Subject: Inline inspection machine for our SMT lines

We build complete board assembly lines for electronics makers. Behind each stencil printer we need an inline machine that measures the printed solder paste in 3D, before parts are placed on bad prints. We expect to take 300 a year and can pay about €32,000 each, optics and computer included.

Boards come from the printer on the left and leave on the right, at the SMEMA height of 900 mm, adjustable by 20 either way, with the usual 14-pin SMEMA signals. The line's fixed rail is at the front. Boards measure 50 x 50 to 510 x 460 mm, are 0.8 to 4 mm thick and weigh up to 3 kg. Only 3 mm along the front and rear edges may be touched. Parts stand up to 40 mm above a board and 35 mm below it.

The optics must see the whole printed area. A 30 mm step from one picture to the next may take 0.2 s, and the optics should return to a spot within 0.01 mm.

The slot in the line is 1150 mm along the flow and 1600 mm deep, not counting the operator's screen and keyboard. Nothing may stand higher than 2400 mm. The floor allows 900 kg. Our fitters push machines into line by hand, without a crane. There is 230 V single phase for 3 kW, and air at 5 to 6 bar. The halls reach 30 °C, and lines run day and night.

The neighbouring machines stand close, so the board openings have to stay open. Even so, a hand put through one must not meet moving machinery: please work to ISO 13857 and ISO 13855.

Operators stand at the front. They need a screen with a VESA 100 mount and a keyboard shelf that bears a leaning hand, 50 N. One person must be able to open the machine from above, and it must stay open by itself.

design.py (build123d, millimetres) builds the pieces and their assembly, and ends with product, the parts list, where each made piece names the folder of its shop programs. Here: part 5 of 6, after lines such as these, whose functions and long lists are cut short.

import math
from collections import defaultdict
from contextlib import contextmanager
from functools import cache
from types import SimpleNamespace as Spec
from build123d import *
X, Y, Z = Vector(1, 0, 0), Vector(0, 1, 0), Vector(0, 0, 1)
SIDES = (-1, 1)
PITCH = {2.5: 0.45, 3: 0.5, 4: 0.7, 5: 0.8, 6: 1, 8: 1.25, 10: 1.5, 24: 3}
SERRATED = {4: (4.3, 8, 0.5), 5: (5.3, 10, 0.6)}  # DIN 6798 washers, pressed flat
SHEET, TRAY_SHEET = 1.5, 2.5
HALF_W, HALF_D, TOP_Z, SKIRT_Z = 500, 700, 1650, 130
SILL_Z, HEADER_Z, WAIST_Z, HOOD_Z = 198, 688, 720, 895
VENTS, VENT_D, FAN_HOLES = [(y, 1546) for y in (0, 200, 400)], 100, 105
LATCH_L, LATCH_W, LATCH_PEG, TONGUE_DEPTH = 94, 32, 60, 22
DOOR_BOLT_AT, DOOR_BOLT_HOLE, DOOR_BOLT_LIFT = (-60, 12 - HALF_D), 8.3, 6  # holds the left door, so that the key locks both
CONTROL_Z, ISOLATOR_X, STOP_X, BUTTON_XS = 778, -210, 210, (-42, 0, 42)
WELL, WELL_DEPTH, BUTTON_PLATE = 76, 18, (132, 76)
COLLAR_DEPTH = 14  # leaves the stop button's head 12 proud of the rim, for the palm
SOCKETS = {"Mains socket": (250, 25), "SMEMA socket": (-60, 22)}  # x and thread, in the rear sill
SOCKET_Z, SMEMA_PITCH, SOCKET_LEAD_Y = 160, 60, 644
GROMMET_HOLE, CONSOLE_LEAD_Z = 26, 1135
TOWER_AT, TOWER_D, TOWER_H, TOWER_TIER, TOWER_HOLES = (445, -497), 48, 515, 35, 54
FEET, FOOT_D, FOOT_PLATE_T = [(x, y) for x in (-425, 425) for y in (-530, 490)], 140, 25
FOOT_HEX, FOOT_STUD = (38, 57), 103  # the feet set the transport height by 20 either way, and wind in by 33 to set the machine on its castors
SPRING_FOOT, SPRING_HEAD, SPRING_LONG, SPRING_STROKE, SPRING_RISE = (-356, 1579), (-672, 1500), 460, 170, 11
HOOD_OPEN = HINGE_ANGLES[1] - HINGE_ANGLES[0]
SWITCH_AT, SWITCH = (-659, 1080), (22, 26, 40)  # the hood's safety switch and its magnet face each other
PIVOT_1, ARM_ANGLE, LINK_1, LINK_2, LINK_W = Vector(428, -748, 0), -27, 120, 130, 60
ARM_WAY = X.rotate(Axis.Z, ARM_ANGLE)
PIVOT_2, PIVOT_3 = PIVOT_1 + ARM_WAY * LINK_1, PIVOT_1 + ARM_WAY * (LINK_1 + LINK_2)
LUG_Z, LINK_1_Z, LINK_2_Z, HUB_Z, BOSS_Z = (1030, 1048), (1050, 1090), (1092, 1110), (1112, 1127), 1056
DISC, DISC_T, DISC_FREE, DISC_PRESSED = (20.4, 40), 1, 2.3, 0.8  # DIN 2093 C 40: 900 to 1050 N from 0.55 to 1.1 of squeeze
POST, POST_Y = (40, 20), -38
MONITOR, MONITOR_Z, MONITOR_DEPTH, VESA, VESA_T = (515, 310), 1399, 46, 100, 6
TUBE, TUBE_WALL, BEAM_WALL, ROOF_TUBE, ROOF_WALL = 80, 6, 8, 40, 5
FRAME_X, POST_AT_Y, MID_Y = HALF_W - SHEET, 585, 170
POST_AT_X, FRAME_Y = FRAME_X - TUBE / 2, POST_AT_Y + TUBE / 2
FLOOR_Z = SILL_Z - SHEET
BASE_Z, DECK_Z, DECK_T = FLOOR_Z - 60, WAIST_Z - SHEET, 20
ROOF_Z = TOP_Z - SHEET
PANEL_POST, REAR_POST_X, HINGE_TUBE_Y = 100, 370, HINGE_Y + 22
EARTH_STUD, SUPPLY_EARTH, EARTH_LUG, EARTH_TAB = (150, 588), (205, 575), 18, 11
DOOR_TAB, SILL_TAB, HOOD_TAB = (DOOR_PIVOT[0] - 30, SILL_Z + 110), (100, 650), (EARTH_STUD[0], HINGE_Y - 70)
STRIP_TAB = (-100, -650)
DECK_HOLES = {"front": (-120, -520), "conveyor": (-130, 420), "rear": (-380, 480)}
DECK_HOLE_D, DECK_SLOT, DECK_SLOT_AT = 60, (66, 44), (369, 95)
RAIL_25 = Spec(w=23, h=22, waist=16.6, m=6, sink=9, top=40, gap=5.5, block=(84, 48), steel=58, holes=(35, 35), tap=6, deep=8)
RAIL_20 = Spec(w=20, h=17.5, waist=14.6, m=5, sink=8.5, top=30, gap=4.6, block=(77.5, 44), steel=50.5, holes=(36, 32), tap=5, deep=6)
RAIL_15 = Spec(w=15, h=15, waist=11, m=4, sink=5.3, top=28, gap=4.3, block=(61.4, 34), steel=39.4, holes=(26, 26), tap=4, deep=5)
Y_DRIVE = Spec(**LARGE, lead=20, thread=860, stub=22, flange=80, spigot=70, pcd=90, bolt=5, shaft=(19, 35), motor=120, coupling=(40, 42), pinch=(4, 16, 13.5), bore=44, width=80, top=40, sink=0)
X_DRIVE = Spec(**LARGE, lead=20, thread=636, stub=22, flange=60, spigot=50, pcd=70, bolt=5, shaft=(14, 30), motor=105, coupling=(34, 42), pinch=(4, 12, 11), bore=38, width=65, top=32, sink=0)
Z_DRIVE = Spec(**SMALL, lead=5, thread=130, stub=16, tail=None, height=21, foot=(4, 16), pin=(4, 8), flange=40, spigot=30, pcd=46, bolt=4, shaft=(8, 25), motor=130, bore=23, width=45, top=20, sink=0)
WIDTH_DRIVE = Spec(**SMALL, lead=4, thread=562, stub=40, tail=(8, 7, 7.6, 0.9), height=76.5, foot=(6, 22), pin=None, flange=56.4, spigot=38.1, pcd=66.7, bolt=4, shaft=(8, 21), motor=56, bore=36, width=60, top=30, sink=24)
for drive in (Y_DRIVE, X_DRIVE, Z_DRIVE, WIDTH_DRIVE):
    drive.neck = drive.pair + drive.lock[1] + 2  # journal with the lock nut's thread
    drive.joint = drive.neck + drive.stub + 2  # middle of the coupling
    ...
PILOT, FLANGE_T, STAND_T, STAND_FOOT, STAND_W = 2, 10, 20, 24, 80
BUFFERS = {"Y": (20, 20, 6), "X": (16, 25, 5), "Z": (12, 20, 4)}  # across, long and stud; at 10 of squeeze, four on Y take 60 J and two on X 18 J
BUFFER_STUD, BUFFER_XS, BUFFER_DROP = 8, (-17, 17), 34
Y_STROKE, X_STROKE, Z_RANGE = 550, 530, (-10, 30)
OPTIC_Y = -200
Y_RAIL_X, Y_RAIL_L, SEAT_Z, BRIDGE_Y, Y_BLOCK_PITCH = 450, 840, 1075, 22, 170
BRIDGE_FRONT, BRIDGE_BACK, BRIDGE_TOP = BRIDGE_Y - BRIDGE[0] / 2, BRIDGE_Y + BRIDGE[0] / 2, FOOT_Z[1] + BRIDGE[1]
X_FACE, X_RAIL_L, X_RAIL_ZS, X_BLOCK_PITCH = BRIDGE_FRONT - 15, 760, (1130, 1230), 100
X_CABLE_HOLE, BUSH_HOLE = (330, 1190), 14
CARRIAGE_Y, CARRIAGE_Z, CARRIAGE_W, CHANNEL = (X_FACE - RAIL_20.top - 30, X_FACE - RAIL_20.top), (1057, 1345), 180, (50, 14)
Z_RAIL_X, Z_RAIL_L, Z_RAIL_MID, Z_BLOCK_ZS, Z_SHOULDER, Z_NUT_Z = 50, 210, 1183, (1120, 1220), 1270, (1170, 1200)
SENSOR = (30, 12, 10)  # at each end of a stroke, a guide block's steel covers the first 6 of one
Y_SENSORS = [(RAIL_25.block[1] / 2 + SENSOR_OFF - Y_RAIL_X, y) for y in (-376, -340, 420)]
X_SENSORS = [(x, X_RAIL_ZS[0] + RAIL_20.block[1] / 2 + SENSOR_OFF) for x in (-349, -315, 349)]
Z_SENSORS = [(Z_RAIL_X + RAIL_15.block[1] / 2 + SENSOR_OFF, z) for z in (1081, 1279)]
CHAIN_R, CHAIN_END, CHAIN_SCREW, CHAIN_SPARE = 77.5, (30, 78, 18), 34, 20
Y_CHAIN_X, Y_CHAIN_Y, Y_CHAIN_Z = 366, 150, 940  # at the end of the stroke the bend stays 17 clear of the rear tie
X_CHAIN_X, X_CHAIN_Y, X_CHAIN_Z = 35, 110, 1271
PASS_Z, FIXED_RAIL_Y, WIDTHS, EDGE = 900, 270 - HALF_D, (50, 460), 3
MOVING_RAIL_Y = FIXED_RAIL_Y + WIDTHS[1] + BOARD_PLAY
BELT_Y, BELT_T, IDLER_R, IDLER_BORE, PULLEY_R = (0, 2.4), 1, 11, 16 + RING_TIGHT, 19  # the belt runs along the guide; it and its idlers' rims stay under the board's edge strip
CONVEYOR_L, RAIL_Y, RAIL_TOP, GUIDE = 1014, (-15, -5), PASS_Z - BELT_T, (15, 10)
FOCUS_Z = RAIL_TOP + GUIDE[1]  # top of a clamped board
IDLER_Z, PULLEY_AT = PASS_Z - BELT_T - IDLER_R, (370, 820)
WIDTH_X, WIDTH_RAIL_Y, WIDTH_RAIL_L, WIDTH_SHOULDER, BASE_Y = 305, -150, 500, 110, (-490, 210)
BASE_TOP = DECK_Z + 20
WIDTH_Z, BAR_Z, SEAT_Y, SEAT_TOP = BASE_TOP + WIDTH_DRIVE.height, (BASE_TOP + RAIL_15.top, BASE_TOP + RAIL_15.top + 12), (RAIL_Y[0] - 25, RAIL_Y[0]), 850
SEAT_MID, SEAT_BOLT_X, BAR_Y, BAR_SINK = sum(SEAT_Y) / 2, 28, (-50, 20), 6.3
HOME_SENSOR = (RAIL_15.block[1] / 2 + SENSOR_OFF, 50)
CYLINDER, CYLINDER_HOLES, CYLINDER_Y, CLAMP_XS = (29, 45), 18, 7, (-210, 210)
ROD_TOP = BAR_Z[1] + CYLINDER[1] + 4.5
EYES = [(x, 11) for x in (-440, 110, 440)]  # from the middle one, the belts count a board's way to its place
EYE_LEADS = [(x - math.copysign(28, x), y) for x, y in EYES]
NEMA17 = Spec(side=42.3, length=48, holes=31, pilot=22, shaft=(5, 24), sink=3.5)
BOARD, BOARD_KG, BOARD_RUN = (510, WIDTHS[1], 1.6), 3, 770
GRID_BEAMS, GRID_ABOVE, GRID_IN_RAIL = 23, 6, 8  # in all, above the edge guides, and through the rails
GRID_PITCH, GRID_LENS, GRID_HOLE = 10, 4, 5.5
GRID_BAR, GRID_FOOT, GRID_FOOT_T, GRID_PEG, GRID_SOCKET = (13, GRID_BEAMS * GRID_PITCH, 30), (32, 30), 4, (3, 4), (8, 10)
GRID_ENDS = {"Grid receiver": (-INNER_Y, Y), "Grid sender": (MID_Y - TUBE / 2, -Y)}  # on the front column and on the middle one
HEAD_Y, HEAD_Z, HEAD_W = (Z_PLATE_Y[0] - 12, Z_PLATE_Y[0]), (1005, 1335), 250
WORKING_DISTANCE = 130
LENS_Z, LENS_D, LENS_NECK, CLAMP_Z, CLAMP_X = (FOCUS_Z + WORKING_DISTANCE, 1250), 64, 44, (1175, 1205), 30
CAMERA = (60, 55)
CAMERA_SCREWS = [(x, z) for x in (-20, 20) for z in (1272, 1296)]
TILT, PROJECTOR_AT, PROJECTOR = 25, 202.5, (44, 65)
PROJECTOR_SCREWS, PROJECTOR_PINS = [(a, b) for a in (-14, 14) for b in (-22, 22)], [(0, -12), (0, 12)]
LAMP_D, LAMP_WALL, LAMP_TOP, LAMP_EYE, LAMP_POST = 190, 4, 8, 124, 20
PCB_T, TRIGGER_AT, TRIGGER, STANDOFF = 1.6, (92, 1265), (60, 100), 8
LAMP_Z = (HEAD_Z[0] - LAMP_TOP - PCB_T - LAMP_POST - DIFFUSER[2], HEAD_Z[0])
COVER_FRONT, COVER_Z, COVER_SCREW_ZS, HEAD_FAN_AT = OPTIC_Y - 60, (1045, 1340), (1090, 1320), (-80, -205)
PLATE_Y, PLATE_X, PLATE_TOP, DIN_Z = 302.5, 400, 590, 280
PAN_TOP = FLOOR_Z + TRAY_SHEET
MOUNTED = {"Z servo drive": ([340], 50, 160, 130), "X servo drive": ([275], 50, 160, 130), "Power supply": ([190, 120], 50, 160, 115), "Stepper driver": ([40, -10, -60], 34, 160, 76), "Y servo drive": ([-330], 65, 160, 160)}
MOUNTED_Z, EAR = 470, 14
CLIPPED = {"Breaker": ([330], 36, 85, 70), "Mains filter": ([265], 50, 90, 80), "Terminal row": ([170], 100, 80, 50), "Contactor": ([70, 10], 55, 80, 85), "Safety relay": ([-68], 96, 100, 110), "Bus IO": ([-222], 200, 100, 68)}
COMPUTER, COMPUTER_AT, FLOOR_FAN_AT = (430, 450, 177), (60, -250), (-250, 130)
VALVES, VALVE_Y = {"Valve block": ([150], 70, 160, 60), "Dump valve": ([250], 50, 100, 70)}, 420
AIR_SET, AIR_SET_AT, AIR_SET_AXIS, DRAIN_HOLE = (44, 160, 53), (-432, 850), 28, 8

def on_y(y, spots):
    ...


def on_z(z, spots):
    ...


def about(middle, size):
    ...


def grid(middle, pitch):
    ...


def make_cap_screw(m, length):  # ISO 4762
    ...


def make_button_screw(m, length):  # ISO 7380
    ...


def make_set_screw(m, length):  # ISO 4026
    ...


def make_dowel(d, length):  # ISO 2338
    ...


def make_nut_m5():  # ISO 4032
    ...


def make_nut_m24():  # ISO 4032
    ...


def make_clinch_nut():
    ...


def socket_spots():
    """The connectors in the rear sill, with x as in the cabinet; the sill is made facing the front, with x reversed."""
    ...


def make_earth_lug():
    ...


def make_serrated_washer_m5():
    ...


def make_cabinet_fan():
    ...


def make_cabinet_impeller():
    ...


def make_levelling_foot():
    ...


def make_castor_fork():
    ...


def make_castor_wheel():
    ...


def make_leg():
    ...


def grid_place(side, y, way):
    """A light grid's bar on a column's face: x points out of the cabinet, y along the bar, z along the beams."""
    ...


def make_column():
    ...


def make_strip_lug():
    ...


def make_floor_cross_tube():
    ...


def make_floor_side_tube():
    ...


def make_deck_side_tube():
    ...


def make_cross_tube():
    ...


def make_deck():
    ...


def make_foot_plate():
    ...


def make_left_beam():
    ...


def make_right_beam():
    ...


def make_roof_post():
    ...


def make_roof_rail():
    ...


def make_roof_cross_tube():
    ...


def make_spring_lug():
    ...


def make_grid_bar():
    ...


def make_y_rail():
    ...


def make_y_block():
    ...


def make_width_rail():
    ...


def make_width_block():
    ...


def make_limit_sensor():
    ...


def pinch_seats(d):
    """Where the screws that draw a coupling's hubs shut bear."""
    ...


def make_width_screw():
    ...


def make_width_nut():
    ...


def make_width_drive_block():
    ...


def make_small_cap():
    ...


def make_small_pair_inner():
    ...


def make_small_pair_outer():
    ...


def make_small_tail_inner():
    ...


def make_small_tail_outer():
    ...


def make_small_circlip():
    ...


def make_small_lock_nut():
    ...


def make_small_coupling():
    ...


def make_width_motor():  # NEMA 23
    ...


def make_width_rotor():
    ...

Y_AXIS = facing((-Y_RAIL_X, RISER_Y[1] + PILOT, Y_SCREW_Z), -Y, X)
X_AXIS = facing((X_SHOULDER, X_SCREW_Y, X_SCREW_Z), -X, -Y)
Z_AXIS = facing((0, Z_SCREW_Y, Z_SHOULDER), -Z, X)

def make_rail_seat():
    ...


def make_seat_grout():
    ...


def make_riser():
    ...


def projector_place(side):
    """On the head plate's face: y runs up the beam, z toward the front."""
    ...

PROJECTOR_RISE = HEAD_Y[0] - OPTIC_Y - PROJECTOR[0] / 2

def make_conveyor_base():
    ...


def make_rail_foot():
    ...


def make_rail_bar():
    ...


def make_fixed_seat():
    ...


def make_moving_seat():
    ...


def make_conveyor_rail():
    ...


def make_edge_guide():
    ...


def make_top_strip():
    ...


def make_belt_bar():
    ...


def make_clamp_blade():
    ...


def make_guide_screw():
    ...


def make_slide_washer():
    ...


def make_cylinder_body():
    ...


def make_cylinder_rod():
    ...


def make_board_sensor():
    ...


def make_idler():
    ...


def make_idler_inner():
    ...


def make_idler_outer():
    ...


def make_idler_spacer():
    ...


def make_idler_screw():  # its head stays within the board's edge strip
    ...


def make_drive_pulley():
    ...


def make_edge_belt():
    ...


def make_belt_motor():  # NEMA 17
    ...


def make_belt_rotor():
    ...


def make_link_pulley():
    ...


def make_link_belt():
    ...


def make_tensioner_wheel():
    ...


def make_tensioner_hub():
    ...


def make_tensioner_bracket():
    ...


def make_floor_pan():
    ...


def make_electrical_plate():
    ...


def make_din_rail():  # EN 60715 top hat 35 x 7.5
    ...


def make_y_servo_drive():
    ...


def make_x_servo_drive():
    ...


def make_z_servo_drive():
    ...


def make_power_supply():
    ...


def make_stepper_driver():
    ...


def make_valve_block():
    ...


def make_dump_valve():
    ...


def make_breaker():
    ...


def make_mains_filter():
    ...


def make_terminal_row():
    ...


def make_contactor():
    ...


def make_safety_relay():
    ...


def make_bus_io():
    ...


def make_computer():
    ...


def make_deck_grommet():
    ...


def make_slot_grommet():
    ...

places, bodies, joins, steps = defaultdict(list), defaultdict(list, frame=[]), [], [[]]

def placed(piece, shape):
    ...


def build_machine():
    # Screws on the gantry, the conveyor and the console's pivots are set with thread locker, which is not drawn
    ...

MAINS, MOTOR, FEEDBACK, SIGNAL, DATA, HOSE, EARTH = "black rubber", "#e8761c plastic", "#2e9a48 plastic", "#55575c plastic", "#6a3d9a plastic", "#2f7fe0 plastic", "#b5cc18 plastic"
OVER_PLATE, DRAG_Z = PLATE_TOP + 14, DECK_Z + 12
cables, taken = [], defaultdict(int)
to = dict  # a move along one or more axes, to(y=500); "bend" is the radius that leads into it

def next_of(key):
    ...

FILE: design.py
def rounded_run(corners, radii):
    """Points and directions along straight runs with a bend at each corner."""
    ways = [(b - a).normalized() for a, b in zip(corners, corners[1:])]
    room = [(b - a).length / (2 if 0 < k < len(ways) - 1 else 1.02) for k, (a, b) in enumerate(zip(corners, corners[1:]))]
    run = [(corners[0], ways[0])]
    for k, (before, after) in enumerate(zip(ways, ways[1:])):
        reach = min(radii[k + 2] * math.tan(math.radians(before.get_angle(after)) / 2), room[k], room[k + 1])
        run += [(corners[k + 1] - before * reach, before), (corners[k + 1] + after * reach, after)]
    run.append((corners[-1], ways[-1]))
    return [spot for spot, last in zip(run, [None, *run]) if not last or (spot[0] - last[0]).length > 0.1]


def cable(d, finish, *route):
    """A route is points and moves; a body's name starts the part that this body carries."""
    legs = [] if isinstance(route[0], str) else [("frame", [], [])]
    for item in route:
        if isinstance(item, str):
            legs.append((item, [], []))
            continue
        _, corners, radii = legs[-1]
        spot = Vector(*[item.get(axis, old) for axis, old in zip("xyz", corners[-1])]) if isinstance(item, dict) else Vector(item)
        if not corners or (spot - corners[-1]).length > 0.1:
            corners.append(spot)
            radii.append(item.get("bend", 5 * d) if isinstance(item, dict) else 5 * d)
    cables.append({"d": d, "finish": finish, "through": [[body, spot, way] for body, *leg in legs for spot, way in rounded_run(*leg)]})

def unit_faces():
    """Each unit on the electrical plate: x, width, the y of its sockets and of its front, and its two rows of sockets."""
    faces = {}
    for table, middle, step_down, inset in ((MOUNTED, MOUNTED_Z, 0, 12), (CLIPPED, DIN_Z, 12, 9)):
        for name, (xs, wide, high, deep) in table.items():
            for k, x in enumerate(xs, 1):
                faces[f"{name} {k}" if len(xs) > 1 else name] = (x, wide, PLATE_Y + deep - step_down - 5, PLATE_Y + deep, about(middle, high - 2 * inset))
    return faces


def plug(unit_name):
    """The unit's next free socket, the upper row first."""
    if unit_name == "Computer":
        k = next_of(unit_name)
        return Vector(COMPUTER_AT[0] + 190 - 30 * k, COMPUTER_AT[1] + COMPUTER[1] / 2, PAN_TOP + 130)
    x, wide, y, _, rows = unit_faces()[unit_name]
    count, k = wide // 12, next_of(unit_name)
    return Vector(x + (k % count - (count - 1) / 2) * 11, y, rows[k < count])


def lane(d, *xs):
    """A free plane behind the units that stand between these x."""
    return max(y for x, wide, _, y, _ in unit_faces().values() if min(xs) - wide / 2 - d < x < max(xs) + wide / 2 + d) + 4 * d + 12 + 8 * (next_of("lane") % 6)


def patch(d, finish, source, target):
    a, b = (plug(end) if isinstance(end, str) else end for end in (source, target))
    elbow = [to(z=b.Z)] if min(abs(a.X - b.X), abs(a.Z - b.Z)) > 8 * d else []
    cable(d, finish, a, to(y=lane(d, a.X, b.X)), *elbow, to(x=b.X, z=b.Z), b)


def rise(d, unit_name, x, z=OVER_PLATE):
    """From a socket up past the top of the plate, and along it to x."""
    start = plug(unit_name)
    if unit_name == "Computer":
        return [start, to(y=start.Y + 50), to(z=z - 60), to(x=x)]
    return [start, to(y=lane(d, start.X)), *([to(z=z), to(x=x)] if abs(x - start.X) > 8 * d else [to(x=x, z=z)])]


def through_deck(d, unit_name, hole):
    """From a socket to a grommet in the deck; the next move leads up through it."""
    (x, y), k = DECK_HOLES[hole], next_of((hole, d > 8))
    dx, dy = (-15, 13 * k - 6.5) if d > 8 else (8 * (k // 5) - 4, 8 * (k % 5) - 16) if k < 15 else (20, 8 * (k - 16))
    if hole == "front":
        return [*rise(d, unit_name, x - 70 + 11 * next_of("spread")), to(y=y + 200), to(x=x + dx, y=y + 90), to(y=y + dy)]
    start = plug(unit_name)
    return [start, to(y=max(lane(d, start.X), y + dy + 8 * d)), to(z=OVER_PLATE), to(x=x + dx, y=y + dy)]


def chain_loop(start, way, stroke, moving, lift=0):
    """A cable's way round an energy chain at mid-stroke; start is the middle of the fixed end."""
    half, low = way * CHAIN_END[0] / 2, Vector(start) + Z * lift
    top, run = low + Z * 2 * (CHAIN_R - lift), way * (stroke / 4 + CHAIN_SPARE)
    r = CHAIN_R - lift
    return [low - half, low + run + way * r, to(z=low.Z + r, bend=r), moving, top + run, top - half]


def y_chain(d, unit_name, across, lift=0, rise_y=DECK_SLOT_AT[1]):
    x = Y_CHAIN_X + across
    return [*rise(d, unit_name, x), to(y=DECK_SLOT_AT[1] - 2 * lift), to(z=Y_CHAIN_Z + lift), *chain_loop((x, Y_CHAIN_Y, Y_CHAIN_Z), Y, Y_STROKE, "y", lift), to(y=min(rise_y, X_CHAIN_Y + across))]


def x_chain(d, unit_name, across, lift=0):
    return [*y_chain(d, unit_name, across, lift), to(y=X_CHAIN_Y + across, z=X_CHAIN_Z + lift), *chain_loop((X_CHAIN_X, X_CHAIN_Y + across, X_CHAIN_Z), -X, X_STROKE, "x", lift)]


def motor_sockets(d, at, stator):
    return [(at * Pos(0, d.flange / 2 + 12, -d.length - back)).position for back in (stator - 15, d.motor - 12)]


def lay_supply():
    x, (y, z) = SOCKETS["Mains socket"][0], (COLLAR_DEPTH - HALF_D, CONTROL_Z)
    contacts = Vector(ISOLATOR_X - 13, SHEET + WELL_DEPTH + 62 - HALF_D, z)
    cable(10, MAINS, (x, HALF_D - 18, SOCKET_Z), to(y=SOCKET_LEAD_Y), to(z=OVER_PLATE), to(x=-205), to(y=-320), to(x=DECK_HOLES["front"][0] - 15, y=-430), to(y=DECK_HOLES["front"][1] - 6.5), to(z=z + 15), to(x=contacts.X), to(y=contacts.Y))
    next_of(("front", True))
    cable(10, MAINS, *through_deck(10, "Breaker", "front"), to(z=z - 15), to(x=contacts.X), to(y=contacts.Y))
    for source, target in [("Breaker", "Mains filter"), ("Mains filter", "Terminal row"), ("Terminal row", "Contactor 1"), ("Contactor 1", "Contactor 2")]:
        patch(7, MAINS, source, target)
    for source, target in [("Terminal row", f"Power supply {k}") for k in (1, 2)] + [("Contactor 2", f"{axis} servo drive") for axis in "XYZ"]:
        patch(7, MAINS, source, target)
    servos = [f"{axis} servo drive" for axis in "XYZ"]
    for source, targets in (("Power supply 1", ["Bus IO", "Safety relay", *servos]), ("Safety relay", ["Contactor 1", "Contactor 2", "Bus IO", *servos])):
        for target in targets:
            patch(4, SIGNAL, source, target)
    for k in (1, 2, 3):
        patch(4, SIGNAL, "Terminal row", f"Stepper driver {k}")
        patch(4, SIGNAL, "Bus IO", f"Stepper driver {k}")
    for source, target in [("Power supply 2", "Contactor 1"), ("Contactor 1", "Contactor 2"), ("Contactor 2", "Terminal row")]:
        patch(4, SIGNAL, source, target)
    for source, target in [("Z servo drive", "X servo drive"), ("X servo drive", "Y servo drive"), ("Y servo drive", "Bus IO")]:
        patch(5, DATA, source, target)
    for d, finish, unit_name in ((7, MAINS, "Terminal row"), (5, DATA, "Z servo drive")):
        end = plug("Computer")
        cable(d, finish, *rise(d, unit_name, end.X), to(y=end.Y + 110), to(z=end.Z), end)
    for _, x, _ in socket_spots()[1:]:
        end = plug("Bus IO")
        cable(6, SIGNAL, (x, HALF_D - 18, SOCKET_Z), to(y=SOCKET_LEAD_Y), to(z=end.Z), to(x=end.X, y=500), end)


def lay_earth():
    lug = EARTH_LUG - 4
    main = Vector(SUPPLY_EARTH[0] + lug, SUPPLY_EARTH[1], FLOOR_Z + 5)
    cable(4, EARTH, (SOCKETS["Mains socket"][0] - 7.5, HALF_D - 18, SOCKET_Z), to(y=SOCKET_LEAD_Y), to(z=SILL_Z + 45), to(x=main.X, y=main.Y), main)
    cable(4, EARTH, plug("Terminal row"), to(y=500), to(x=main.X, y=main.Y), main)
    studs = [Vector(e * EARTH_STUD[0] + lug, e * EARTH_STUD[1], FLOOR_Z + 5) for e in SIDES]
    cable(3, EARTH, studs[1], to(z=SILL_Z + 40), to(x=SILL_TAB[0], y=SILL_TAB[1]), to(z=SILL_Z + EARTH_TAB))
    cable(4, EARTH, plug("Terminal row"), to(y=480), to(x=studs[1].X, y=studs[1].Y), studs[1])
    cable(3, EARTH, studs[0], to(z=OVER_PLATE - 100), to(x=STRIP_TAB[0], y=DECK_HOLES["front"][1], z=OVER_PLATE), to(z=WAIST_Z + 35), to(y=STRIP_TAB[1]), to(z=WAIST_Z + SHEET + EARTH_TAB))
    for name, stud, e in zip(("front", "rear"), studs, SIDES):
        for hand, side in zip(("left", "right"), SIDES):
            x = -e * side * DOOR_TAB[0]
            cable(3, EARTH, stud, to(z=SILL_Z + 22), to(x=x), to(y=e * 620), f"{name} {hand} door", (x, e * (HALF_D - 30), DOOR_TAB[1]), to(y=e * (HALF_D - SHEET - EARTH_TAB)))
    cable(3, EARTH, (EARTH_STUD[0] + lug, HINGE_TUBE_Y, ROOF_Z - ROOF_TUBE - 5), to(z=ROOF_Z - 80), "hood", (*HOOD_TAB, ROOF_Z - 70), to(z=ROOF_Z - EARTH_TAB))


def lay_gantry():
    for d, finish, end in zip((8, 6), (MOTOR, FEEDBACK), motor_sockets(Y_DRIVE, Y_AXIS, Y_DRIVE.motor - 25)):
        cable(d, finish, *through_deck(d, "Y servo drive", "rear"), to(z=end.Z + 7 * d), to(x=end.X), to(y=end.Y), end)
    for k, (x, y) in enumerate(Y_SENSORS):  # the front sensors' leads lie along the rail seat's edge, outside the head's sweep
        route, behind = through_deck(3, "Bus IO", "rear"), Y_SENSORS[-1][1] - SENSOR[0]
        along = [to(y=behind), to(x=x + SENSOR[1] / 2 + 2, y=behind - 50), to(y=y + 20)] if y < 0 else [to(y=y)]
        cable(3, SIGNAL, *route, to(z=SEAT_Z + 1.5 + 3.5 * k), *along, (x + SENSOR[1] / 2, y, SEAT_Z + 5))
    for d, finish, across, end in zip((7, 6), (MOTOR, FEEDBACK), (-24.5, -18), motor_sockets(X_DRIVE, X_AXIS, X_DRIVE.motor - 25)):
        cable(d, finish, *y_chain(d, "X servo drive", across), to(z=end.Z + 45), to(x=end.X, y=end.Y), end)
    for (x, z), lift in zip(X_SENSORS, (-3.5, 0, 3.5)):
        level = X_CABLE_HOLE[1] - lift
        cable(3, SIGNAL, *y_chain(3, "Bus IO", 22.5, lift, BRIDGE_BACK + 16), to(z=level), to(x=X_CABLE_HOLE[0]), to(y=X_FACE - 12), to(x=x), (x, X_FACE - 5, z + SENSOR[1] / 2))
    for d, finish, across, end in zip((6, 6), (MOTOR, FEEDBACK), (-12, -6), motor_sockets(Z_DRIVE, Z_AXIS, Z_DRIVE.motor - 60)):
        cable(d, finish, *x_chain(d, "Z servo drive", across), to(x=116 + across), to(y=end.Y - 35), to(x=end.X, z=end.Z), end)
    for (x, z), lift in zip(Z_SENSORS, (-3.5, 0)):
        cable(3, SIGNAL, *x_chain(3, "Bus IO", 26, lift), to(x=x + 20 - lift), to(y=CARRIAGE_Y[0] - 5), to(z=z), to(x=x + SENSOR[1] / 2))
    board, (x0, z0), top = HEAD_Y[0] - STANDOFF - PCB_T, TRIGGER_AT, X_CHAIN_Z + 2 * CHAIN_R + 35
    cable(7, DATA, *x_chain(7, "Computer", 1), to(x=118), to(y=OPTIC_Y + 60), to(z=top), "z", (0, OPTIC_Y, top), to(z=LENS_Z[1] + CAMERA[1] + 8))
    for d, finish, source, across, x in ((6, SIGNAL, "Power supply 1", 8.5, -2.5), (5, DATA, "Computer", 15, 11)):  # the trigger board's 24 V and RS-485
        cable(d, finish, *x_chain(d, source, across), to(x=118 + across), to(y=OPTIC_Y + 100), to(z=top), "z", (x0 + x, board - 35, top), to(z=z0 + 38), to(y=board))
    ahead = COVER_FRONT + 14
    for side, z in zip(SIDES, (z0 - 38, z0 - 26)):
        end, beyond = ((projector_place(side) * Pos(0, PROJECTOR[1] / 2 + lead, PROJECTOR_RISE + PROJECTOR[0] / 2)).position for lead in (0, 30))
        cable(4, SIGNAL, "z", (x0 + 10 * side, board, z), *([to(y=ahead), to(x=beyond.X)] if side < 0 else [to(y=OPTIC_Y)]), beyond, end)
    cable(3, SIGNAL, "z", (x0 - 22, board, z0 - 14), to(y=ahead - 5), to(x=0), to(z=LAMP_Z[0] + 10), to(y=OPTIC_Y - 72), to(z=LAMP_Z[1] - LAMP_TOP - PCB_T))
    cable(3, SIGNAL, "z", (x0 - 22, board, z0 + 22), to(y=OPTIC_Y), to(x=CAMERA[0] / 2))
    cable(4, SIGNAL, "z", (x0 - 22, board, z0 + 4), to(y=ahead - 5), to(x=HEAD_FAN_AT[0]), to(z=COVER_Z[1] - 12), to(y=HEAD_FAN_AT[1] - 30))
    for side in SIDES:  # the side links of the two energy chains
        cable(11, "black plastic", *chain_loop((Y_CHAIN_X + side * CHAIN_SCREW, Y_CHAIN_Y + CHAIN_END[0], Y_CHAIN_Z), Y, Y_STROKE - 4 * CHAIN_END[0], "y"))
        cable(11, "black plastic", "y", *chain_loop((X_CHAIN_X - CHAIN_END[0], X_CHAIN_Y + side * CHAIN_SCREW, X_CHAIN_Z), -X, X_STROKE - 4 * CHAIN_END[0], "x"))


def drag_loop(*lead):
    """The loop that lies on the deck and follows the moving rail."""
    k, bend = next_of("drag"), FIXED_RAIL_Y + sum(WIDTHS) / 2 + 50
    return [*lead, to(x=-150 + 8 * k, y=300, z=DRAG_Z), to(y=bend), "width", (30 - 8 * k, bend, DRAG_Z), to(y=MOVING_RAIL_Y + 68 + 5 * k)]


def cylinder_ports(high):
    """Where leads reach the front rail's and the rear rail's clamp cylinders."""
    side = CYLINDER_Y - CYLINDER[0] / 2
    return [[Vector(x, y, BAR_Z[1] + high) for x in CLAMP_XS] for y in (FIXED_RAIL_Y + side, MOVING_RAIL_Y - side)]


def lay_conveyor():
    back, (near, far) = RAIL_Y[0] - NEMA17.length, cylinder_ports(24)
    cable(6, MOTOR, *through_deck(6, "Stepper driver 1", "front"), to(z=PULLEY_AT[1]), to(x=PULLEY_AT[0]), to(y=FIXED_RAIL_Y + back))
    for end in near:  # the reed switches
        cable(3, SIGNAL, *through_deck(3, "Bus IO", "front"), to(z=end.Z), to(x=end.X), end)
    for k, ((x, y), (hole, _)) in enumerate(zip(EYES, EYE_LEADS)):
        cable(3, SIGNAL, *through_deck(3, "Bus IO", "front"), to(z=BASE_TOP + 4 + 4 * k), to(x=hole), to(y=FIXED_RAIL_Y + y), to(z=BAR_Z[1] + 22), to(x=x - math.copysign(8, x)))
    for end in far:
        cable(3, SIGNAL, *drag_loop(*through_deck(3, "Bus IO", "conveyor"), to(z=DRAG_Z + 30)), to(z=end.Z), to(x=end.X), end)
    cable(6, MOTOR, *drag_loop(*through_deck(6, "Stepper driver 2", "conveyor"), to(z=DRAG_Z + 30)), to(z=PASS_Z - 25), to(x=-PULLEY_AT[0], y=MOVING_RAIL_Y - back - 10), to(z=PULLEY_AT[1] + NEMA17.side / 2))
    cable(6, MOTOR, *through_deck(6, "Stepper driver 3", "conveyor"), to(z=WIDTH_Z), to(x=-WIDTH_X), to(y=WIDTH_SHOULDER + WIDTH_DRIVE.length + WIDTH_DRIVE.motor))
    cable(3, SIGNAL, *through_deck(3, "Bus IO", "conveyor"), to(z=BASE_TOP + 5), to(x=-245), to(y=HOME_SENSOR[1]), to(x=HOME_SENSOR[0] - WIDTH_X + SENSOR[1] / 2))


def valve_port(name, row):
    """The next free socket in a valve's front (-1) or rear (1) row."""
    (x,), wide, high, deep = VALVES[name]
    return Vector(x + (next_of((name, row)) - (wide // 12 - 1) / 2) * 11, VALVE_Y + row * (high / 2 - 12), DECK_Z + deep - 5)


def lay_air():
    (x, z), y, (near, far), over = AIR_SET_AT, FRAME_Y + AIR_SET_AXIS, cylinder_ports(7), DECK_Z + 90
    for k, end in enumerate(far):
        cable(4, HOSE, *drag_loop(valve_port("Valve block", 1), to(z=over + 6 * k), to(x=60)), to(z=end.Z), to(x=end.X), end)
    for k, end in enumerate(near):
        cable(4, HOSE, valve_port("Valve block", -1), to(z=over), to(y=300), to(x=60 + 8 * k, y=220, z=DECK_Z + 7), to(y=FIXED_RAIL_Y + BAR_Y[0] - 6 - 5 * k), to(z=end.Z), to(x=end.X), end)
    for source, name, row, level in (("Bus IO", "Valve block", 1, over + 20), ("Safety relay", "Dump valve", -1, over + 30)):
        end = valve_port(name, row)
        cable(4, SIGNAL, *through_deck(4, source, "conveyor"), to(z=level), to(x=end.X, y=end.Y), end)
    end = valve_port("Valve block", 1)
    cable(8, HOSE, valve_port("Dump valve", 1), to(z=over + 25), to(x=end.X, y=end.Y), end)
    end = valve_port("Dump valve", 1)
    cable(8, HOSE, (x + AIR_SET[0] / 2, y, z + 20), to(x=end.X), to(y=end.Y), end)
    cable(3, SIGNAL, *through_deck(3, "Bus IO", "rear"), to(z=z + 38), to(y=y), to(x=x + AIR_SET[0] / 2))  # the pressure switch
    cable(6, HOSE, (x, y, z - 76), to(z=SKIRT_Z - 10))  # the bowl drains to the floor


def lay_controls():
    cable(5, SIGNAL, *through_deck(5, "Safety relay", "front"), to(z=CONTROL_Z - 11), to(y=-570), to(x=STOP_X + 7), to(y=COLLAR_DEPTH + 47 - HALF_D))
    cable(5, SIGNAL, *through_deck(5, "Safety relay", "front"), to(z=CONTROL_Z - 25), to(y=-585), to(x=PIVOT_1.X - 41), to(z=SWITCH_AT[1]), to(y=SWITCH_AT[0] + SWITCH[1] / 2))
    for x, source in [(x - 2, "Safety relay") for x in BUTTON_XS] + [(BUTTON_XS[1] + 3, "Bus IO")]:
        cable(4, SIGNAL, *through_deck(4, source, "front"), to(z=CONTROL_Z), to(x=x, y=-600), to(y=32 - SHEET - HALF_D))
    for k, (y, z) in enumerate(VENTS):  # up the rear right corner
        cable(4, SIGNAL, *rise(4, "Power supply 2", 360, OVER_PLATE - 10 * k), to(y=636 + 6 * k), to(x=FRAME_X - 12), to(z=z - 110 + 6 * k), to(y=y), to(z=z - 60))
    cable(4, SIGNAL, *rise(4, "Power supply 2", FLOOR_FAN_AT[0]), to(y=FLOOR_FAN_AT[1] + 90), to(z=PAN_TOP + 14), to(y=FLOOR_FAN_AT[1] + 60))
    cable(6, SIGNAL, *rise(6, "Bus IO", 310), to(y=-636), to(x=FRAME_X - 10), to(z=1500), to(x=TOWER_AT[0], y=-620), to(y=TOWER_AT[1]), to(z=TOP_Z))
    level, post = HUB_Z[1] + 11, PIVOT_3 + Y * (POST_Y + POST[1] / 2 + 5)
    ends = [(6, MAINS, "Terminal row", -80), (6, MAINS, "Computer", 80), (4, SIGNAL, "Computer", -62), (3, SIGNAL, "Computer", 222)]  # monitor supply and video, keyboard, mouse
    for k, ((d, finish, source, x), (dx, dz)) in enumerate(zip(ends, grid((0, 0), (7.5, 7.5)))):
        lead = Vector(dx, 0, level + dz)
        route = [*rise(d, source, 322 + 12 * k), to(y=-646 - 8 * (k % 2)), to(x=466 + 8 * (k // 2)), to(z=CONSOLE_LEAD_Z + dz), to(x=PIVOT_1.X + dx), to(y=-HALF_D - 25),
                 "outer link", PIVOT_2 + lead, PIVOT_2 + lead + ARM_WAY * 50, "console"]
        if k < 2:
            route += [post + Vector(x / 10, 35, level + dz), to(y=post.Y), to(z=MONITOR_Z - 72), to(x=post.X + x, y=post.Y + 5), to(y=PIVOT_3.Y + POST_Y - POST[1] / 2 - VESA_T)]
        else:
            route += [post + Vector(math.copysign(30, x), 10, level), to(y=PIVOT_3.Y - 100), to(x=PIVOT_3.X + x, y=PIVOT_3.Y - 130), to(y=PIVOT_3.Y - (154 if x < 0 else 168))]
        cable(d, finish, *route)


def lay_light_grids():
    for side in SIDES[::-1]:
        for name, source, hole in (("Grid receiver", "Safety relay", "front"), ("Grid sender", "Bus IO", "conveyor")):
            at = grid_place(side, *GRID_ENDS[name]) * Pos(-GRID_BAR[0] / 2 - GRID_SOCKET[1], 0, GRID_BAR[2] / 2)
            beyond = (at * Pos(-50, 0)).position
            cable(4, SIGNAL, *through_deck(4, source, hole), to(z=beyond.Z), *([to(x=beyond.X)] if hole == "conveyor" else []), beyond, at.position)


# ---------------------------------------------------------------- what each piece is
WHITE, GREY, BLACK = "#f5f4ef paint", "#48494b paint", "black paint"
STEEL, DC01, ALU, GALVANISED = "mild steel S235", "steel DC01", "aluminium 6061-T6", "galvanised steel DX51D"


def made(names, material, finish):
    return {name: {"folder": name.lower().replace(" ", "_"), "material": material, "finish": finish} for name in names.split(", ")}


def bought(name, what, material, finish, grams=None, threads=None):
    return {name: {"bought": what, "material": material, "finish": finish, **({"grams": grams} if grams else {}), **({"threads": threads} if threads else {})}}


def thread(male, d, points, way, length, pitch=None):
    return [{"male": male, "d": d, "pitch": pitch or PITCH[d], "from": Vector(p), "to": Vector(p) + way * length} for p in points]


def neck(d, length, pitch=1.5):
    return thread(True, d, [(0, 0, -0.5)], -Z, length - 0.5, pitch)


def standard_parts():
    norms, found = {"Cap": "ISO4762", "Button": "ISO7380", "White": "ISO7380", "Set": "ISO4026", "Dowel": "ISO2338", "Nut": "ISO4032"}, {}
    for name in places:
        words = name.split()
        if words[0] in norms and words[-1][-1].isdigit():
            found[name] = {"bought": f"{norms[words[0]]} {words[-1]}", **({"finish": WHITE} if words[0] == "White" else {})}
    return found | {"Clinch nut": {"bought": "CLINCH M4"}}


def guide_parts(name, size, number, length, rail_grams, block_grams):
    what = f"profile rail and carriage {number}, standard, preloaded, {length} long"
    return bought(name + " rail", what, "bearing steel", "ground steel", rail_grams) | bought(name + " block", what, "bearing steel", "grey steel", block_grams, thread(False, size.tap, on_z(size.top, grid((0, 0), size.holes)), -Z, size.deep))


def screw_parts(name, d):
    what = f"ball screw and nut {d.d} x {d.lead}, ground, thread {d.thread} long"
    return (bought(name + " screw", what, "bearing steel", "bright steel", None, thread(True, d.d, [(0, 0, 0)], Z, d.thread, d.lead) + thread(True, d.journal, [(0, 0, -d.neck)], Z, d.neck - d.pair + 0.5, 1))
            | bought(name + " nut", what, "bearing steel", "grey steel", None, thread(False, d.d, [(0, 0, -FLANGE_T)], Z, d.nut[1], d.lead)))


def servo_parts(name, what, grams):
    return bought(name + " servo", what, "aluminium", BLACK, round(0.9 * grams)) | bought(name + " encoder", what, "PBT", "#8c1d1d plastic", round(0.05 * grams)) | bought(name + " rotor", what, "steel C45", "ground steel")


def bearing_parts(name, what):
    return bought(name + " inner", what, "bearing steel", "bright steel") | bought(name + " outer", what, "bearing steel", "bright steel")


def standoff_part(name, m, length, stud, material, finish):
    return bought(name + " standoff", f"hexagon standoff M{m} x {length}, male and female", material, finish, None, neck(m, stud, PITCH[m]) + thread(False, m, [(0, 0, length)], -Z, stud + m - 3))


def unit(what, *parts):
    return {name: entry for part in parts for name, entry in bought(part[0], what, *part[1:]).items()}

def list_pieces():
    pieces = {}
    for entry in [
        made("Leg, Column, Floor cross tube, Floor side tube, Deck side tube, Cross tube, Deck, Left beam, Right beam, Roof post, Roof rail, Roof cross tube, Spring lug, Strip lug", STEEL, "#2a2b2d paint"),
        made("Rail seat", STEEL, "blackened steel"),
        made("King pin", "steel C45", "blackened steel"),
        made("Foot plate, Bridge tube, Bridge foot, Gusset, Nut pad, Rail plate, Screw seat", STEEL, BLACK),
        made("Lower shell, Corner plate, Left shell, Right shell, Port plate, Hatch, Roof, Hood, Front sill, Rear sill, Header, Left door, Right door, Rear panel", DC01, WHITE),
        made("Hood rib, Hinge bar", STEEL, WHITE),
        made("Control strip, Isolator well", DC01, GREY),
        made("Keyboard tray", DC01, BLACK),
        made("Floor pan, Electrical plate, Y trough, Y chain hanger, X trough, X chain arm, Tensioner bracket", GALVANISED, "zinc steel"),
        made("Badge, Button plate", "aluminium 5052-H32", "#a9a4a6 paint"),
        made("Name plate, Head cover", "aluminium 5052-H32", "#2e2e33 paint"),
        made("Stop collar", ALU, "#e01820 paint"),
        made("Console bracket, Inner link, Link cover, Outer link, Console hub, VESA plate", ALU, BLACK),
        made("Carriage, X nut bracket, Z nut bracket, Z stop, Z top stop, Z plate, Head plate, Lens saddle, Lens clamp, Camera bracket, Projector mount, Lamp shell, Edge guide, Idler, Drive pulley, Conveyor rail, Clamp blade", ALU, "black anodised"),
        made("Monitor post", ALU, WHITE),
        made("Riser, Stand riser, Buffer post, Console block, Y drive block, X drive block, Z drive block, Width drive block, End stand, Large cap, Small cap, Conveyor base, Rail foot, Rail bar, Fixed seat, Moving seat, Belt bar", ALU, "aluminium"),
        made("Top strip", "stainless steel 304", "stainless steel"),
        made("Diffuser", "acrylic", "white plastic"),
        made("Lamp board, Trigger board", "FR4", "green"),
        standard_parts(),
        guide_parts("Y", RAIL_25, 25, Y_RAIL_L, 2700, 510), guide_parts("X", RAIL_20, 20, X_RAIL_L, 1680, 300),
        guide_parts("Z", RAIL_15, 15, Z_RAIL_L, 305, 180), guide_parts("Width", RAIL_15, 15, WIDTH_RAIL_L, 725, 180),
        screw_parts("Y", Y_DRIVE), screw_parts("X", X_DRIVE), screw_parts("Z", Z_DRIVE), screw_parts("Width", WIDTH_DRIVE),
        servo_parts("Y", "AC servo motor 750 W, 2.4 N m, 3000 rpm, 80 flange, 23-bit absolute encoder", 2600),
        servo_parts("X", "AC servo motor 400 W, 1.27 N m, 3000 rpm, 60 flange, 23-bit absolute encoder", 1300),
        servo_parts("Z", Z_SERVO := "AC servo motor 100 W, 0.32 N m, 3000 rpm, 40 flange, 23-bit absolute encoder, 24 V spring brake", 500),
        bought("Z brake", Z_SERVO, "steel", "grey steel", 250),
        unit("stepper motor 56 square, plain shaft 8 x 21, 1.2 N m, 2.8 A", ("Width motor", "laminated steel", BLACK, 650), ("Width rotor", "stainless steel 303", "ground steel")),
        unit("conveyor stepper motor 42 square, flatted shaft 5 x 24, 0.55 N m, 2 A", ("Belt motor", "laminated steel", BLACK, 360, thread(False, 3, on_z(0, grid((0, 0), (NEMA17.holes,) * 2)), -Z, 5)), ("Belt rotor", "stainless steel 303", "ground steel")),
        bearing_parts("Large pair", "angular contact ball bearing pair 7002 DB, preloaded, sealed, 15 x 32 x 18"), bearing_parts("Small pair", "angular contact ball bearing pair 7000 DB, preloaded, sealed, 10 x 26 x 16"),
        bearing_parts("Large tail", "sealed ball bearing 6002-2RS"), bearing_parts("Small tail", "sealed ball bearing 608-2RS"), bearing_parts("Idler", "sealed ball bearing 625-2RS"),
        bought("Large circlip", "shaft circlip DIN 471 15 x 1", "spring steel", "blackened steel"), bought("Small circlip", "shaft circlip DIN 471 8 x 0.8", "spring steel", "blackened steel"),
        *[bought(size + " lock nut", f"precision lock nut M{d.journal} x 1 with locking set screw", "steel", "blackened steel", None, thread(False, d.journal, [(0, 0, 0)], -Z, d.lock[1], 1)) for size, d in (("Large", Y_DRIVE), ("Small", Z_DRIVE))],
        *[bought(size + " coupling", f"clamping disc coupling {d.coupling[0]} x {d.coupling[1]}, bores {d.end} and {d.shaft[0]}", "aluminium", "aluminium", None, thread(False, d.pinch[0], [(p.X, -0.5, p.Z) for p in pinch_seats(d)], -Y, 0.75 * d.pinch[1] - 0.5))
          for size, d in (("Y", Y_DRIVE), ("X", X_DRIVE), ("Small", Z_DRIVE))],
        bought("Link pulley", "long-hub toothed pulley, 2 mm pitch, 40 teeth, for an 8 shaft", "aluminium", "aluminium", None, thread(False, 4, [(0, 10, 9)], -Y, 6)),
        bought("Link belt", "timing belt GT2, 6 wide, endless, 1304 long", "rubber", "black rubber"),
        unit("toothed idler pulley on ball bearings, 2 mm pitch, 40 teeth, for an M5 screw", ("Tensioner wheel", "aluminium", "aluminium"), ("Tensioner hub", "steel", "bright steel")),
        bought("Edge belt", "flat antistatic polyurethane belt 2.4 x 1 with a polyester fabric back, 12 N at 1%, endless, 2155 long", "TPU", "#1d8f80 plastic"),  # drawn as fitted
        bought("Idler spacer", "spacer ring 5 x 8 x 1", "steel", "bright steel"),
        bought("Idler screw", "ultra low head socket screw M5 x 16, head 9 x 1.5", "steel", "blackened steel", None, thread(True, 5, [(0, 0, 0)], -Z, 16)),
        *[bought(axis + " buffer", f"urethane buffer {d} x {length}, 90 Shore A, with M{m} stud", "TPU", "#d8a520 plastic", grams, neck(m, BUFFER_STUD, PITCH[m])) for (axis, (d, length, m)), grams in zip(BUFFERS.items(), (12, 9, 4))],
        bought("Seat grout", "epoxy chocking resin, poured", "epoxy resin", "#707070 plastic", 290),
        bought("Guide screw", "low head shoulder screw, shoulder 8 x 4, M6 x 9", "stainless steel", "stainless steel", None, thread(True, 6, [(0, 0, 0)], -Z, 9)),
        bought("Slide washer", "acetal shim washer 8 x 14 x 0.5", "acetal (POM)", "white plastic"),
        bought("Limit sensor", "inductive block sensor 24 V, PNP", "PBT", "#e07b20 plastic", 8),
        bought("Board sensor", "photoelectric sensor 24 V, background suppression", "PBT", "black plastic", 12),
        unit("compact air cylinder 16 x 10, spring return, non-rotating rod, with reed switch", ("Cylinder body", "aluminium", "aluminium", 81, thread(False, 4, on_z(0, grid((0, 0), (CYLINDER_HOLES,) * 2)), Z, 10)),
             ("Cylinder rod", "stainless steel", "stainless steel", 14, thread(False, 4, [(0, 0, ROD_TOP - BAR_Z[1])], -Z, 10))),
        bought("Chain end", "energy chain end bracket, 58 inside", "PA6", "black plastic"),
        bought("Lens", f"telecentric lens 0.37 x, working distance {WORKING_DISTANCE}", "aluminium", BLACK, 1100, thread(True, 42, [(0, 0, LENS_Z[1])], Z, 5, 1)),
        bought("Camera", "4 MP Camera Link camera, 24 V 6 W", "aluminium", "#5a2a5e paint", 350, thread(False, 42, [(0, 0, LENS_Z[1])], Z, 7, 1) + thread(False, 4, on_y(CAMERA[0] / 2, CAMERA_SCREWS), -Y, 8)),
        bought("Projector", "micromirror fringe projector, 24 V 12 W", "aluminium", "#3a3a40 paint", 380, thread(False, 4, on_z(0, PROJECTOR_SCREWS), Z, 10)),
        standoff_part("Board", 3, STANDOFF, 6, "brass", "brass"), standoff_part("Lamp", 3, LAMP_POST, 6, "brass", "brass"), standoff_part("Panel", 5, PANEL_POST, 8, "steel", "zinc steel"),
        unit("axial fan 60 x 60 x 20, 24 V 2 W, with guard", ("Head fan", "PBT", "black plastic", 35), ("Head impeller", "PBT", "black plastic", 15)),
        unit("axial fan 120 x 120 x 25, 24 V 4 W, with guard", ("Cabinet fan", "PBT", "black plastic", 110), ("Cabinet impeller", "PBT", "black plastic", 50)),
        bought("DIN rail", "top-hat rail 35 x 7.5", "steel", "zinc steel"),
        *[bought(name, f"EtherCAT servo drive 230 V {watts} W with 24 V control supply, safe torque off, safe stop 1 and 2, safely limited speed and safe brake output", "ABS", "#30343a plastic", grams) for name, watts, grams in (("Y servo drive", 750, 1500), ("X servo drive", 400, 900), ("Z servo drive", 100, 800))],
        bought("Power supply", "enclosed power supply 230 V to 24 V 240 W", "aluminium", "aluminium", 900),
        bought("Stepper driver", "stepper driver 24 V 3 A", "aluminium", BLACK, 280),
        bought("Valve block", "valve manifold, two 3/2 solenoid valves 24 V", "aluminium", "#c8c8c8 plastic", 600),
        bought("Dump valve", "two-channel monitored 3/2 safety exhaust valve 24 V, normally closed, with soft start", "aluminium", "#f0c800 plastic", 550),
        bought("Air regulator", "air filter regulator 6 bar with shut-off, gauge, automatic drain and pressure switch", "aluminium", "#4070b0 plastic", 450),
        bought("Breaker", "circuit breaker 2-pole C16, 230 V", "PA6", "#d8d8d8 plastic", 220), bought("Mains filter", "mains filter 250 V 16 A", "steel", "zinc steel", 450),
        bought("Terminal row", "row of terminals, 4 mm2, with earth terminals", "PA6", "#909090 plastic", 250), bought("Contactor", "contactor 18 A, 4 poles and mirror contact, 24 V coil", "PA6", "#e0e0e0 plastic", 480),
        bought("Safety relay", "configurable two-channel safety relay 24 V, manual reset, mode selector, hold-to-run, light grid and feedback inputs, instant (5 ms) and delayed outputs", "PA6", "#f0c800 plastic", 550), bought("Bus IO", "EtherCAT coupler with 32 inputs, 16 outputs and 3 step outputs, 24 V", "PC", "#d0d0c8 plastic", 700),
        bought("Computer", "industrial computer 230 V 500 W with frame grabber, EtherCAT master and isolated RS-485 port", "steel", "#303030 paint", 14000),
        bought("Deck grommet", "rubber cable grommet for a 60 hole", "rubber", "black rubber"), bought("Panel grommet", "rubber cable grommet for a 26 hole", "rubber", "black rubber"),
        bought("Slot grommet", "rubber edge trim, cut to length", "rubber", "black rubber"), bought("Cable bush", "rubber cable bush for a 14 hole", "rubber", "black rubber"),
        unit("coded magnetic safety switch, 2 channels", ("Hood switch", "PBT", "#c02020 plastic", 60)), bought("Hood magnet", "coded magnet for a safety switch", "PBT", "#c02020 plastic", 40),
        *[bought(f"Grid {part}", f"safety light grid {part}, type 4, {GRID_BEAMS} beams, resolution {GRID_PITCH + GRID_LENS}, response 7 ms, range 3 m, 24 V 2 W", "aluminium", BLACK, 150) for part in ("sender", "receiver")],
        bought("Levelling foot", "levelling foot M24, base 140", "steel", "chrome", None, thread(True, 24, [(0, 0, FOOT_HEX[1])], Z, FOOT_STUD)),
        unit("low heavy swivel castor 65 x 45, 300 kg", ("Castor fork", "steel", "#3c3c3e paint", 900), ("Castor wheel", "PA6", "black plastic", 200)),
        unit("butt hinge 80 x 64 x 2.5, steel", ("Hinge fixed leaf", "steel", WHITE), ("Hinge moving leaf", "steel", WHITE)),
        unit(f"gas spring 8/18, stroke {SPRING_STROKE}, length {SPRING_LONG}, 300 N, ball sockets", ("Gas spring tube", "steel", BLACK, 150), ("Gas spring rod", "steel", "chrome", 100), ("Ball stud", "steel", "zinc steel", 9, neck(6, 12.5, 1))),
        bought("Pocket handle", "snap-in pocket handle 104 x 44", "ABS", "black plastic"),
        unit("flush quarter-turn key latch", ("Latch body", "zinc", "#c4c4c6 paint", None, neck(22, 12)), ("Latch barrel", "zinc", "chrome", None, thread(False, 4, [(0, 0, -TONGUE_DEPTH - 2.8)], Z, 9)), ("Latch tongue", "steel", "zinc steel")),
        *[bought(f"Panel nut M{d}", f"panel nut M{d} x {pitch}", "brass", "nickel", None, thread(False, d, [(0, 0, 0)], Z, high, pitch)) for d, pitch, high in ((16, 1, 4), (22, 1.5, 5), (25, 1.5, 5))],
        unit("rotary mains isolator 2-pole 25 A, red on yellow", ("Isolator plate", "PA6", "#d9a400 plastic", None, neck(22, 16)), ("Isolator knob", "PA6", "#d01018 plastic"), ("Isolator contacts", "PA6", "black plastic", 120, thread(False, 22, [(0, 0, -11)], -Z, 5, 1.5))),
        unit("emergency stop button 22 mm, twist release, 2 NC, with legend ring", ("Stop body", "PA6", "#c88a00 plastic", None, neck(22, 16)), ("Stop mushroom", "PA6", "#e81820 plastic"), ("Stop contacts", "PA6", "grey plastic", 30, thread(False, 22, [(0, 0, -11)], -Z, 5, 1.5))),
        *[unit(what, (body, "PA6", "#38383a plastic", None, neck(16, 14, 1)), (cap, "PC", finish)) for what, body, cap, finish in (
            ("key selector switch 16 mm, 24 V", "Selector body", "Key selector", "chrome"), ("lit push button 16 mm, 24 V, green, 3 NO", "Start body", "Start lens", "#7dea96 plastic"), ("lit push button 16 mm, 24 V, amber", "Reset body", "Reset lens", "#fbbf55 plastic"))],
        bought("Hood bumper", "self-adhesive rubber pad 16 x 2", "rubber", "black rubber"),
        bought("Pivot pin", "self-clinching pin 5 x 10, knurled under its head", "stainless steel", "stainless steel"), bought("Door washer", "nylon washer 5.2 x 12 x 2", "PA6", "white plastic"),
        bought("Earth tab", "weld-on earth tab 6.3", "steel", "zinc steel"), bought("Earth lug", "ring terminal for an M5 earth stud", "copper", "tin"),
        *[bought(f"Serrated washer M{m}", f"serrated lock washer DIN 6798 A {sizes[0]}", "spring steel", "zinc steel") for m, sizes in SERRATED.items()],
        bought("Door catch", "double magnetic catch", "ABS", "white plastic", 30), bought("Door filter", "dust filter 250 x 120, framed with magnet strip", "ferrite magnet in PVC", "#303030 plastic", 40),
        unit(f"self-clinching spring slam bolt, knurled under its body, bevelled pin 6.4, travel {DOOR_BOLT_LIFT}", ("Door bolt body", "steel", "zinc steel"), ("Door bolt pin", "steel", "nickel")),
        bought("Mains socket", "circular mains inlet 3-pole 250 V 20 A", "PA6", "#2050a0 plastic", None, neck(25, 18)), bought("SMEMA socket", "circular socket 14-pin, SMEMA", "PA6", "black plastic", None, neck(22, 18)),
        unit("signal tower 24 V, three lamps and buzzer, on a pole", ("Tower pole", "aluminium", "#8d8d90 paint", 120), ("Tower body", "ABS", "#f5f5f0 plastic", 160), ("Green lamp", "PC", "#35e85a plastic", 40),
             ("Amber lamp", "PC", "#6e5528 plastic", 40), ("Red lamp", "PC", "#6a2228 plastic", 40), ("Tower cap", "ABS", "#f5f5f0 plastic", 15)),
        unit("monitor 21.5 inch, 230 V 25 W, VESA 100", ("Monitor", "ABS", "#3a3a3c plastic", 2300, thread(False, 4, on_z(0, grid((0, 0), (VESA, VESA))), Z, 10)), ("Screen", "glass", "#5b93b8 plastic", 700)),
        bought("Keyboard", "USB keyboard", "ABS", "#e6e6e2 plastic", 550), bought("Mouse", "USB mouse", "ABS", "#ecece8 plastic", 90),
        bought("Pivot bush", "wrapped plain bush 20 x 23 x 30, ISO 3547, steel backed, PTFE lined", "steel", "bright steel"), bought("King washer", "washer DIN 440 R 9 x 28 x 3", "steel", "blackened steel"),
        bought("Disc spring", f"disc spring DIN 2093 C, 40 x 20.4 x 1, pressed by {DISC_PRESSED}", "spring steel", "blackened steel"), bought("Friction washer", "friction washer 20 x 34 x 2", "phenolic laminate", "black plastic"),
        bought("Thrust washer", "hardened thrust washer AS 2542, 25 x 42 x 1", "bearing steel", "bright steel"),
        {"Test board": {"bought": "printed circuit board 510 x 460 x 1.6, to be inspected", "material": "FR4", "finish": "#1f9a4a plastic", "grams": 700, "prop": True}},
    ]:
        pieces |= entry
    pieces["Foot plate"]["threads"] = thread(False, 24, [(0, 0, 0)], -Z, FOOT_PLATE_T)
    return pieces


BELT_TURN = math.degrees(BOARD_RUN / (PULLEY_R + BELT_T))
CLAMPED = FOCUS_Z - PASS_Z - BOARD[2]
SHOW = [
    {"move": {"inner link": 30, "hood latch": 90}, "seconds": 0.4},
    {"move": {"hood": HOOD_OPEN}, "seconds": 0.7},
    {"move": {"front clamp": CLAMPED, "rear clamp": CLAMPED, "x": -140, "y": -140, "z": 25}, "seconds": 0.8, "steady": True},
    {"light": True, "seconds": 0.1},
    {"move": {"x": 140, "z": 0}, "seconds": 1.15, "steady": True},
    {"move": {"y": 140, "z": -5}, "seconds": 1.15, "steady": True},
    {"move": {"x": 0, "z": 5}, "seconds": 0.6, "steady": True},
    {"move": {"front clamp": 0, "rear clamp": 0, "z": 25}, "seconds": 0.3},
    {"move": {"board": BOARD_RUN, "front belt": BELT_TURN, "rear belt": BELT_TURN, "y": 0}, "seconds": 1, "steady": True},
    {"move": {"width": -260, "z": 0}, "seconds": 0.6},
]


if __name__ == "__main__":
    build_machine()
    assembly = Compound(children=[
        *placed("Leg", make_leg()),  # Leg
        *placed("Floor cross tube", make_floor_cross_tube()),  # Floor cross tube
        *placed("Cross tube", make_cross_tube()),  # Cross tube
        *placed("Floor side tube", make_floor_side_tube()),  # Floor side tube
        *placed("Deck side tube", make_deck_side_tube()),  # Deck side tube
        *placed("Foot plate", make_foot_plate()),  # Foot plate
        *placed("Deck", make_deck()),  # Deck
        *placed("Column", make_column()),  # Column
        *placed("Left beam", make_left_beam()),  # Left beam
        *placed("Strip lug", make_strip_lug()),  # Strip lug
        *placed("Right beam", make_right_beam()),  # Right beam
        *placed("Roof post", make_roof_post()),  # Roof post
        *placed("Roof rail", make_roof_rail()),  # Roof rail
        *placed("Roof cross tube", make_roof_cross_tube()),  # Roof cross tube
        *placed("Spring lug", make_spring_lug()),  # Spring lug
        *placed("Castor fork", make_castor_fork()),  # Castor fork
        *placed("Castor wheel", make_castor_wheel()),  # Castor wheel
        *placed("Cap screw M8x20", make_cap_screw(8, 20)),  # Cap screw M8x20
        *placed("Levelling foot", make_levelling_foot()),  # Levelling foot
        *placed("Nut M24", make_nut_m24()),  # Nut M24
        *placed("Deck grommet", make_deck_grommet()),  # Deck grommet
        *placed("Slot grommet", make_slot_grommet()),  # Slot grommet
        *placed("Floor pan", make_floor_pan()),  # Floor pan
        *placed("Clinch nut", make_clinch_nut()),  # Clinch nut
        *placed("Serrated washer M5", make_serrated_washer_m5()),  # Serrated washer M5
        *placed("Button screw M5x10", make_button_screw(5, 10)),  # Button screw M5x10
        *placed("Cabinet fan", make_cabinet_fan()),  # Cabinet fan
        *placed("Cabinet impeller", make_cabinet_impeller()),  # Cabinet impeller
        *placed("Button screw M4x30", make_button_screw(4, 30)),  # Button screw M4x30
        *placed("Earth lug", make_earth_lug()),  # Earth lug
        *placed("Electrical plate", make_electrical_plate()),  # Electrical plate
        *placed("DIN rail", make_din_rail()),  # DIN rail
        *placed("Button screw M4x6", make_button_screw(4, 6)),  # Button screw M4x6
        *placed("Bus IO", make_bus_io()),  # Bus IO
        *placed("Safety relay", make_safety_relay()),  # Safety relay
        *placed("Contactor", make_contactor()),  # Contactor
        *placed("Terminal row", make_terminal_row()),  # Terminal row
        *placed("Mains filter", make_mains_filter()),  # Mains filter
        *placed("Breaker", make_breaker()),  # Breaker
        *placed("Z servo drive", make_z_servo_drive()),  # Z servo drive
        *placed("X servo drive", make_x_servo_drive()),  # X servo drive
        *placed("Power supply", make_power_supply()),  # Power supply
        *placed("Stepper driver", make_stepper_driver()),  # Stepper driver
        *placed("Y servo drive", make_y_servo_drive()),  # Y servo drive
        *placed("Button screw M4x8", make_button_screw(4, 8)),  # Button screw M4x8
        *placed("Computer", make_computer()),  # Computer
        *placed("Valve block", make_valve_block()),  # Valve block
        *placed("Dump valve", make_dump_valve()),  # Dump valve
        *placed("Grid receiver", make_grid_bar()),  # Grid receiver
        *placed("Grid sender", make_grid_bar()),  # Grid sender
        *placed("Button screw M4x10", make_button_screw(4, 10)),  # Button screw M4x10
        *placed("Dowel 6x20", make_dowel(6, 20)),  # Dowel 6x20
        *placed("Conveyor base", make_conveyor_base()),  # Conveyor base
        *placed("Cap screw M6x25", make_cap_screw(6, 25)),  # Cap screw M6x25
        *placed("Dowel 4x16", make_dowel(4, 16)),  # Dowel 4x16
        *placed("Width rail", make_width_rail()),  # Width rail
        *placed("Cap screw M4x20", make_cap_screw(4, 20)),  # Cap screw M4x20
        *placed("Width block", make_width_block()),  # Width block
        *placed("Rail foot", make_rail_foot()),  # Rail foot
        *placed("Limit sensor", make_limit_sensor()),  # Limit sensor
        *placed("Cap screw M3x12", make_cap_screw(3, 12)),  # Cap screw M3x12
        *placed("Rail bar", make_rail_bar()),  # Rail bar
        *placed("Cylinder body", make_cylinder_body()),  # Cylinder body
        *placed("Cylinder rod", make_cylinder_rod()),  # Cylinder rod
        *placed("Board sensor", make_board_sensor()),  # Board sensor
        *placed("Cap screw M4x45", make_cap_screw(4, 45)),  # Cap screw M4x45
        *placed("Fixed seat", make_fixed_seat()),  # Fixed seat
        *placed("Cap screw M5x50", make_cap_screw(5, 50)),  # Cap screw M5x50
        *placed("Conveyor rail", make_conveyor_rail()),  # Conveyor rail
        *placed("Belt bar", make_belt_bar()),  # Belt bar
        *placed("Cap screw M3x16", make_cap_screw(3, 16)),  # Cap screw M3x16
        *placed("Slide washer", make_slide_washer()),  # Slide washer
        *placed("Clamp blade", make_clamp_blade()),  # Clamp blade
        *placed("Guide screw", make_guide_screw()),  # Guide screw
        *placed("Belt motor", make_belt_motor()),  # Belt motor
        *placed("Belt rotor", make_belt_rotor()),  # Belt rotor
        *placed("Cap screw M3x10", make_cap_screw(3, 10)),  # Cap screw M3x10
        *placed("Drive pulley", make_drive_pulley()),  # Drive pulley
        *placed("Set screw M3x5", make_set_screw(3, 5)),  # Set screw M3x5
        *placed("Idler spacer", make_idler_spacer()),  # Idler spacer
        *placed("Idler", make_idler()),  # Idler
        *placed("Idler outer", make_idler_outer()),  # Idler outer
        *placed("Idler inner", make_idler_inner()),  # Idler inner
        *placed("Idler screw", make_idler_screw()),  # Idler screw
        *placed("Edge belt", make_edge_belt()),  # Edge belt
        *placed("Cap screw M5x35", make_cap_screw(5, 35)),  # Cap screw M5x35
        *placed("Cap screw M4x16", make_cap_screw(4, 16)),  # Cap screw M4x16
        *placed("Edge guide", make_edge_guide()),  # Edge guide
        *placed("Top strip", make_top_strip()),  # Top strip
        *placed("Button screw M4x20", make_button_screw(4, 20)),  # Button screw M4x20
        *placed("Cap screw M4x10", make_cap_screw(4, 10)),  # Cap screw M4x10
        *placed("Moving seat", make_moving_seat()),  # Moving seat
        *placed("Width screw", make_width_screw()),  # Width screw
        *placed("Width nut", make_width_nut()),  # Width nut
        *placed("Small tail outer", make_small_tail_outer()),  # Small tail outer
        *placed("Small tail inner", make_small_tail_inner()),  # Small tail inner
        *placed("Small circlip", make_small_circlip()),  # Small circlip
        *placed("Width drive block", make_width_drive_block()),  # Width drive block
        *placed("Small pair outer", make_small_pair_outer()),  # Small pair outer
        *placed("Small pair inner", make_small_pair_inner()),  # Small pair inner
        *placed("Small cap", make_small_cap()),  # Small cap
        *placed("Cap screw M6x45", make_cap_screw(6, 45)),  # Cap screw M6x45
        *placed("Small lock nut", make_small_lock_nut()),  # Small lock nut
        *placed("Link pulley", make_link_pulley()),  # Link pulley
        *placed("Set screw M4x6", make_set_screw(4, 6)),  # Set screw M4x6
        *placed("Tensioner bracket", make_tensioner_bracket()),  # Tensioner bracket
        *placed("Tensioner wheel", make_tensioner_wheel()),  # Tensioner wheel
        *placed("Tensioner hub", make_tensioner_hub()),  # Tensioner hub
        *placed("Cap screw M5x20", make_cap_screw(5, 20)),  # Cap screw M5x20
        *placed("Nut M5", make_nut_m5()),  # Nut M5
        *placed("Link belt", make_link_belt()),  # Link belt
        *placed("Small coupling", make_small_coupling()),  # Small coupling
        *placed("Cap screw M2.5x8", make_cap_screw(2.5, 8)),  # Cap screw M2.5x8
        *placed("Width motor", make_width_motor()),  # Width motor
        *placed("Width rotor", make_width_rotor()),  # Width rotor
        *placed("Rail seat", make_rail_seat()),  # Rail seat
        *placed("Set screw M6x16", make_set_screw(6, 16)),  # Set screw M6x16
        *placed("Seat grout", make_seat_grout()),  # Seat grout
        *placed("Y rail", make_y_rail()),  # Y rail
        *placed("Y block", make_y_block()),  # Y block
        *placed("Riser", make_riser()),  # Riser
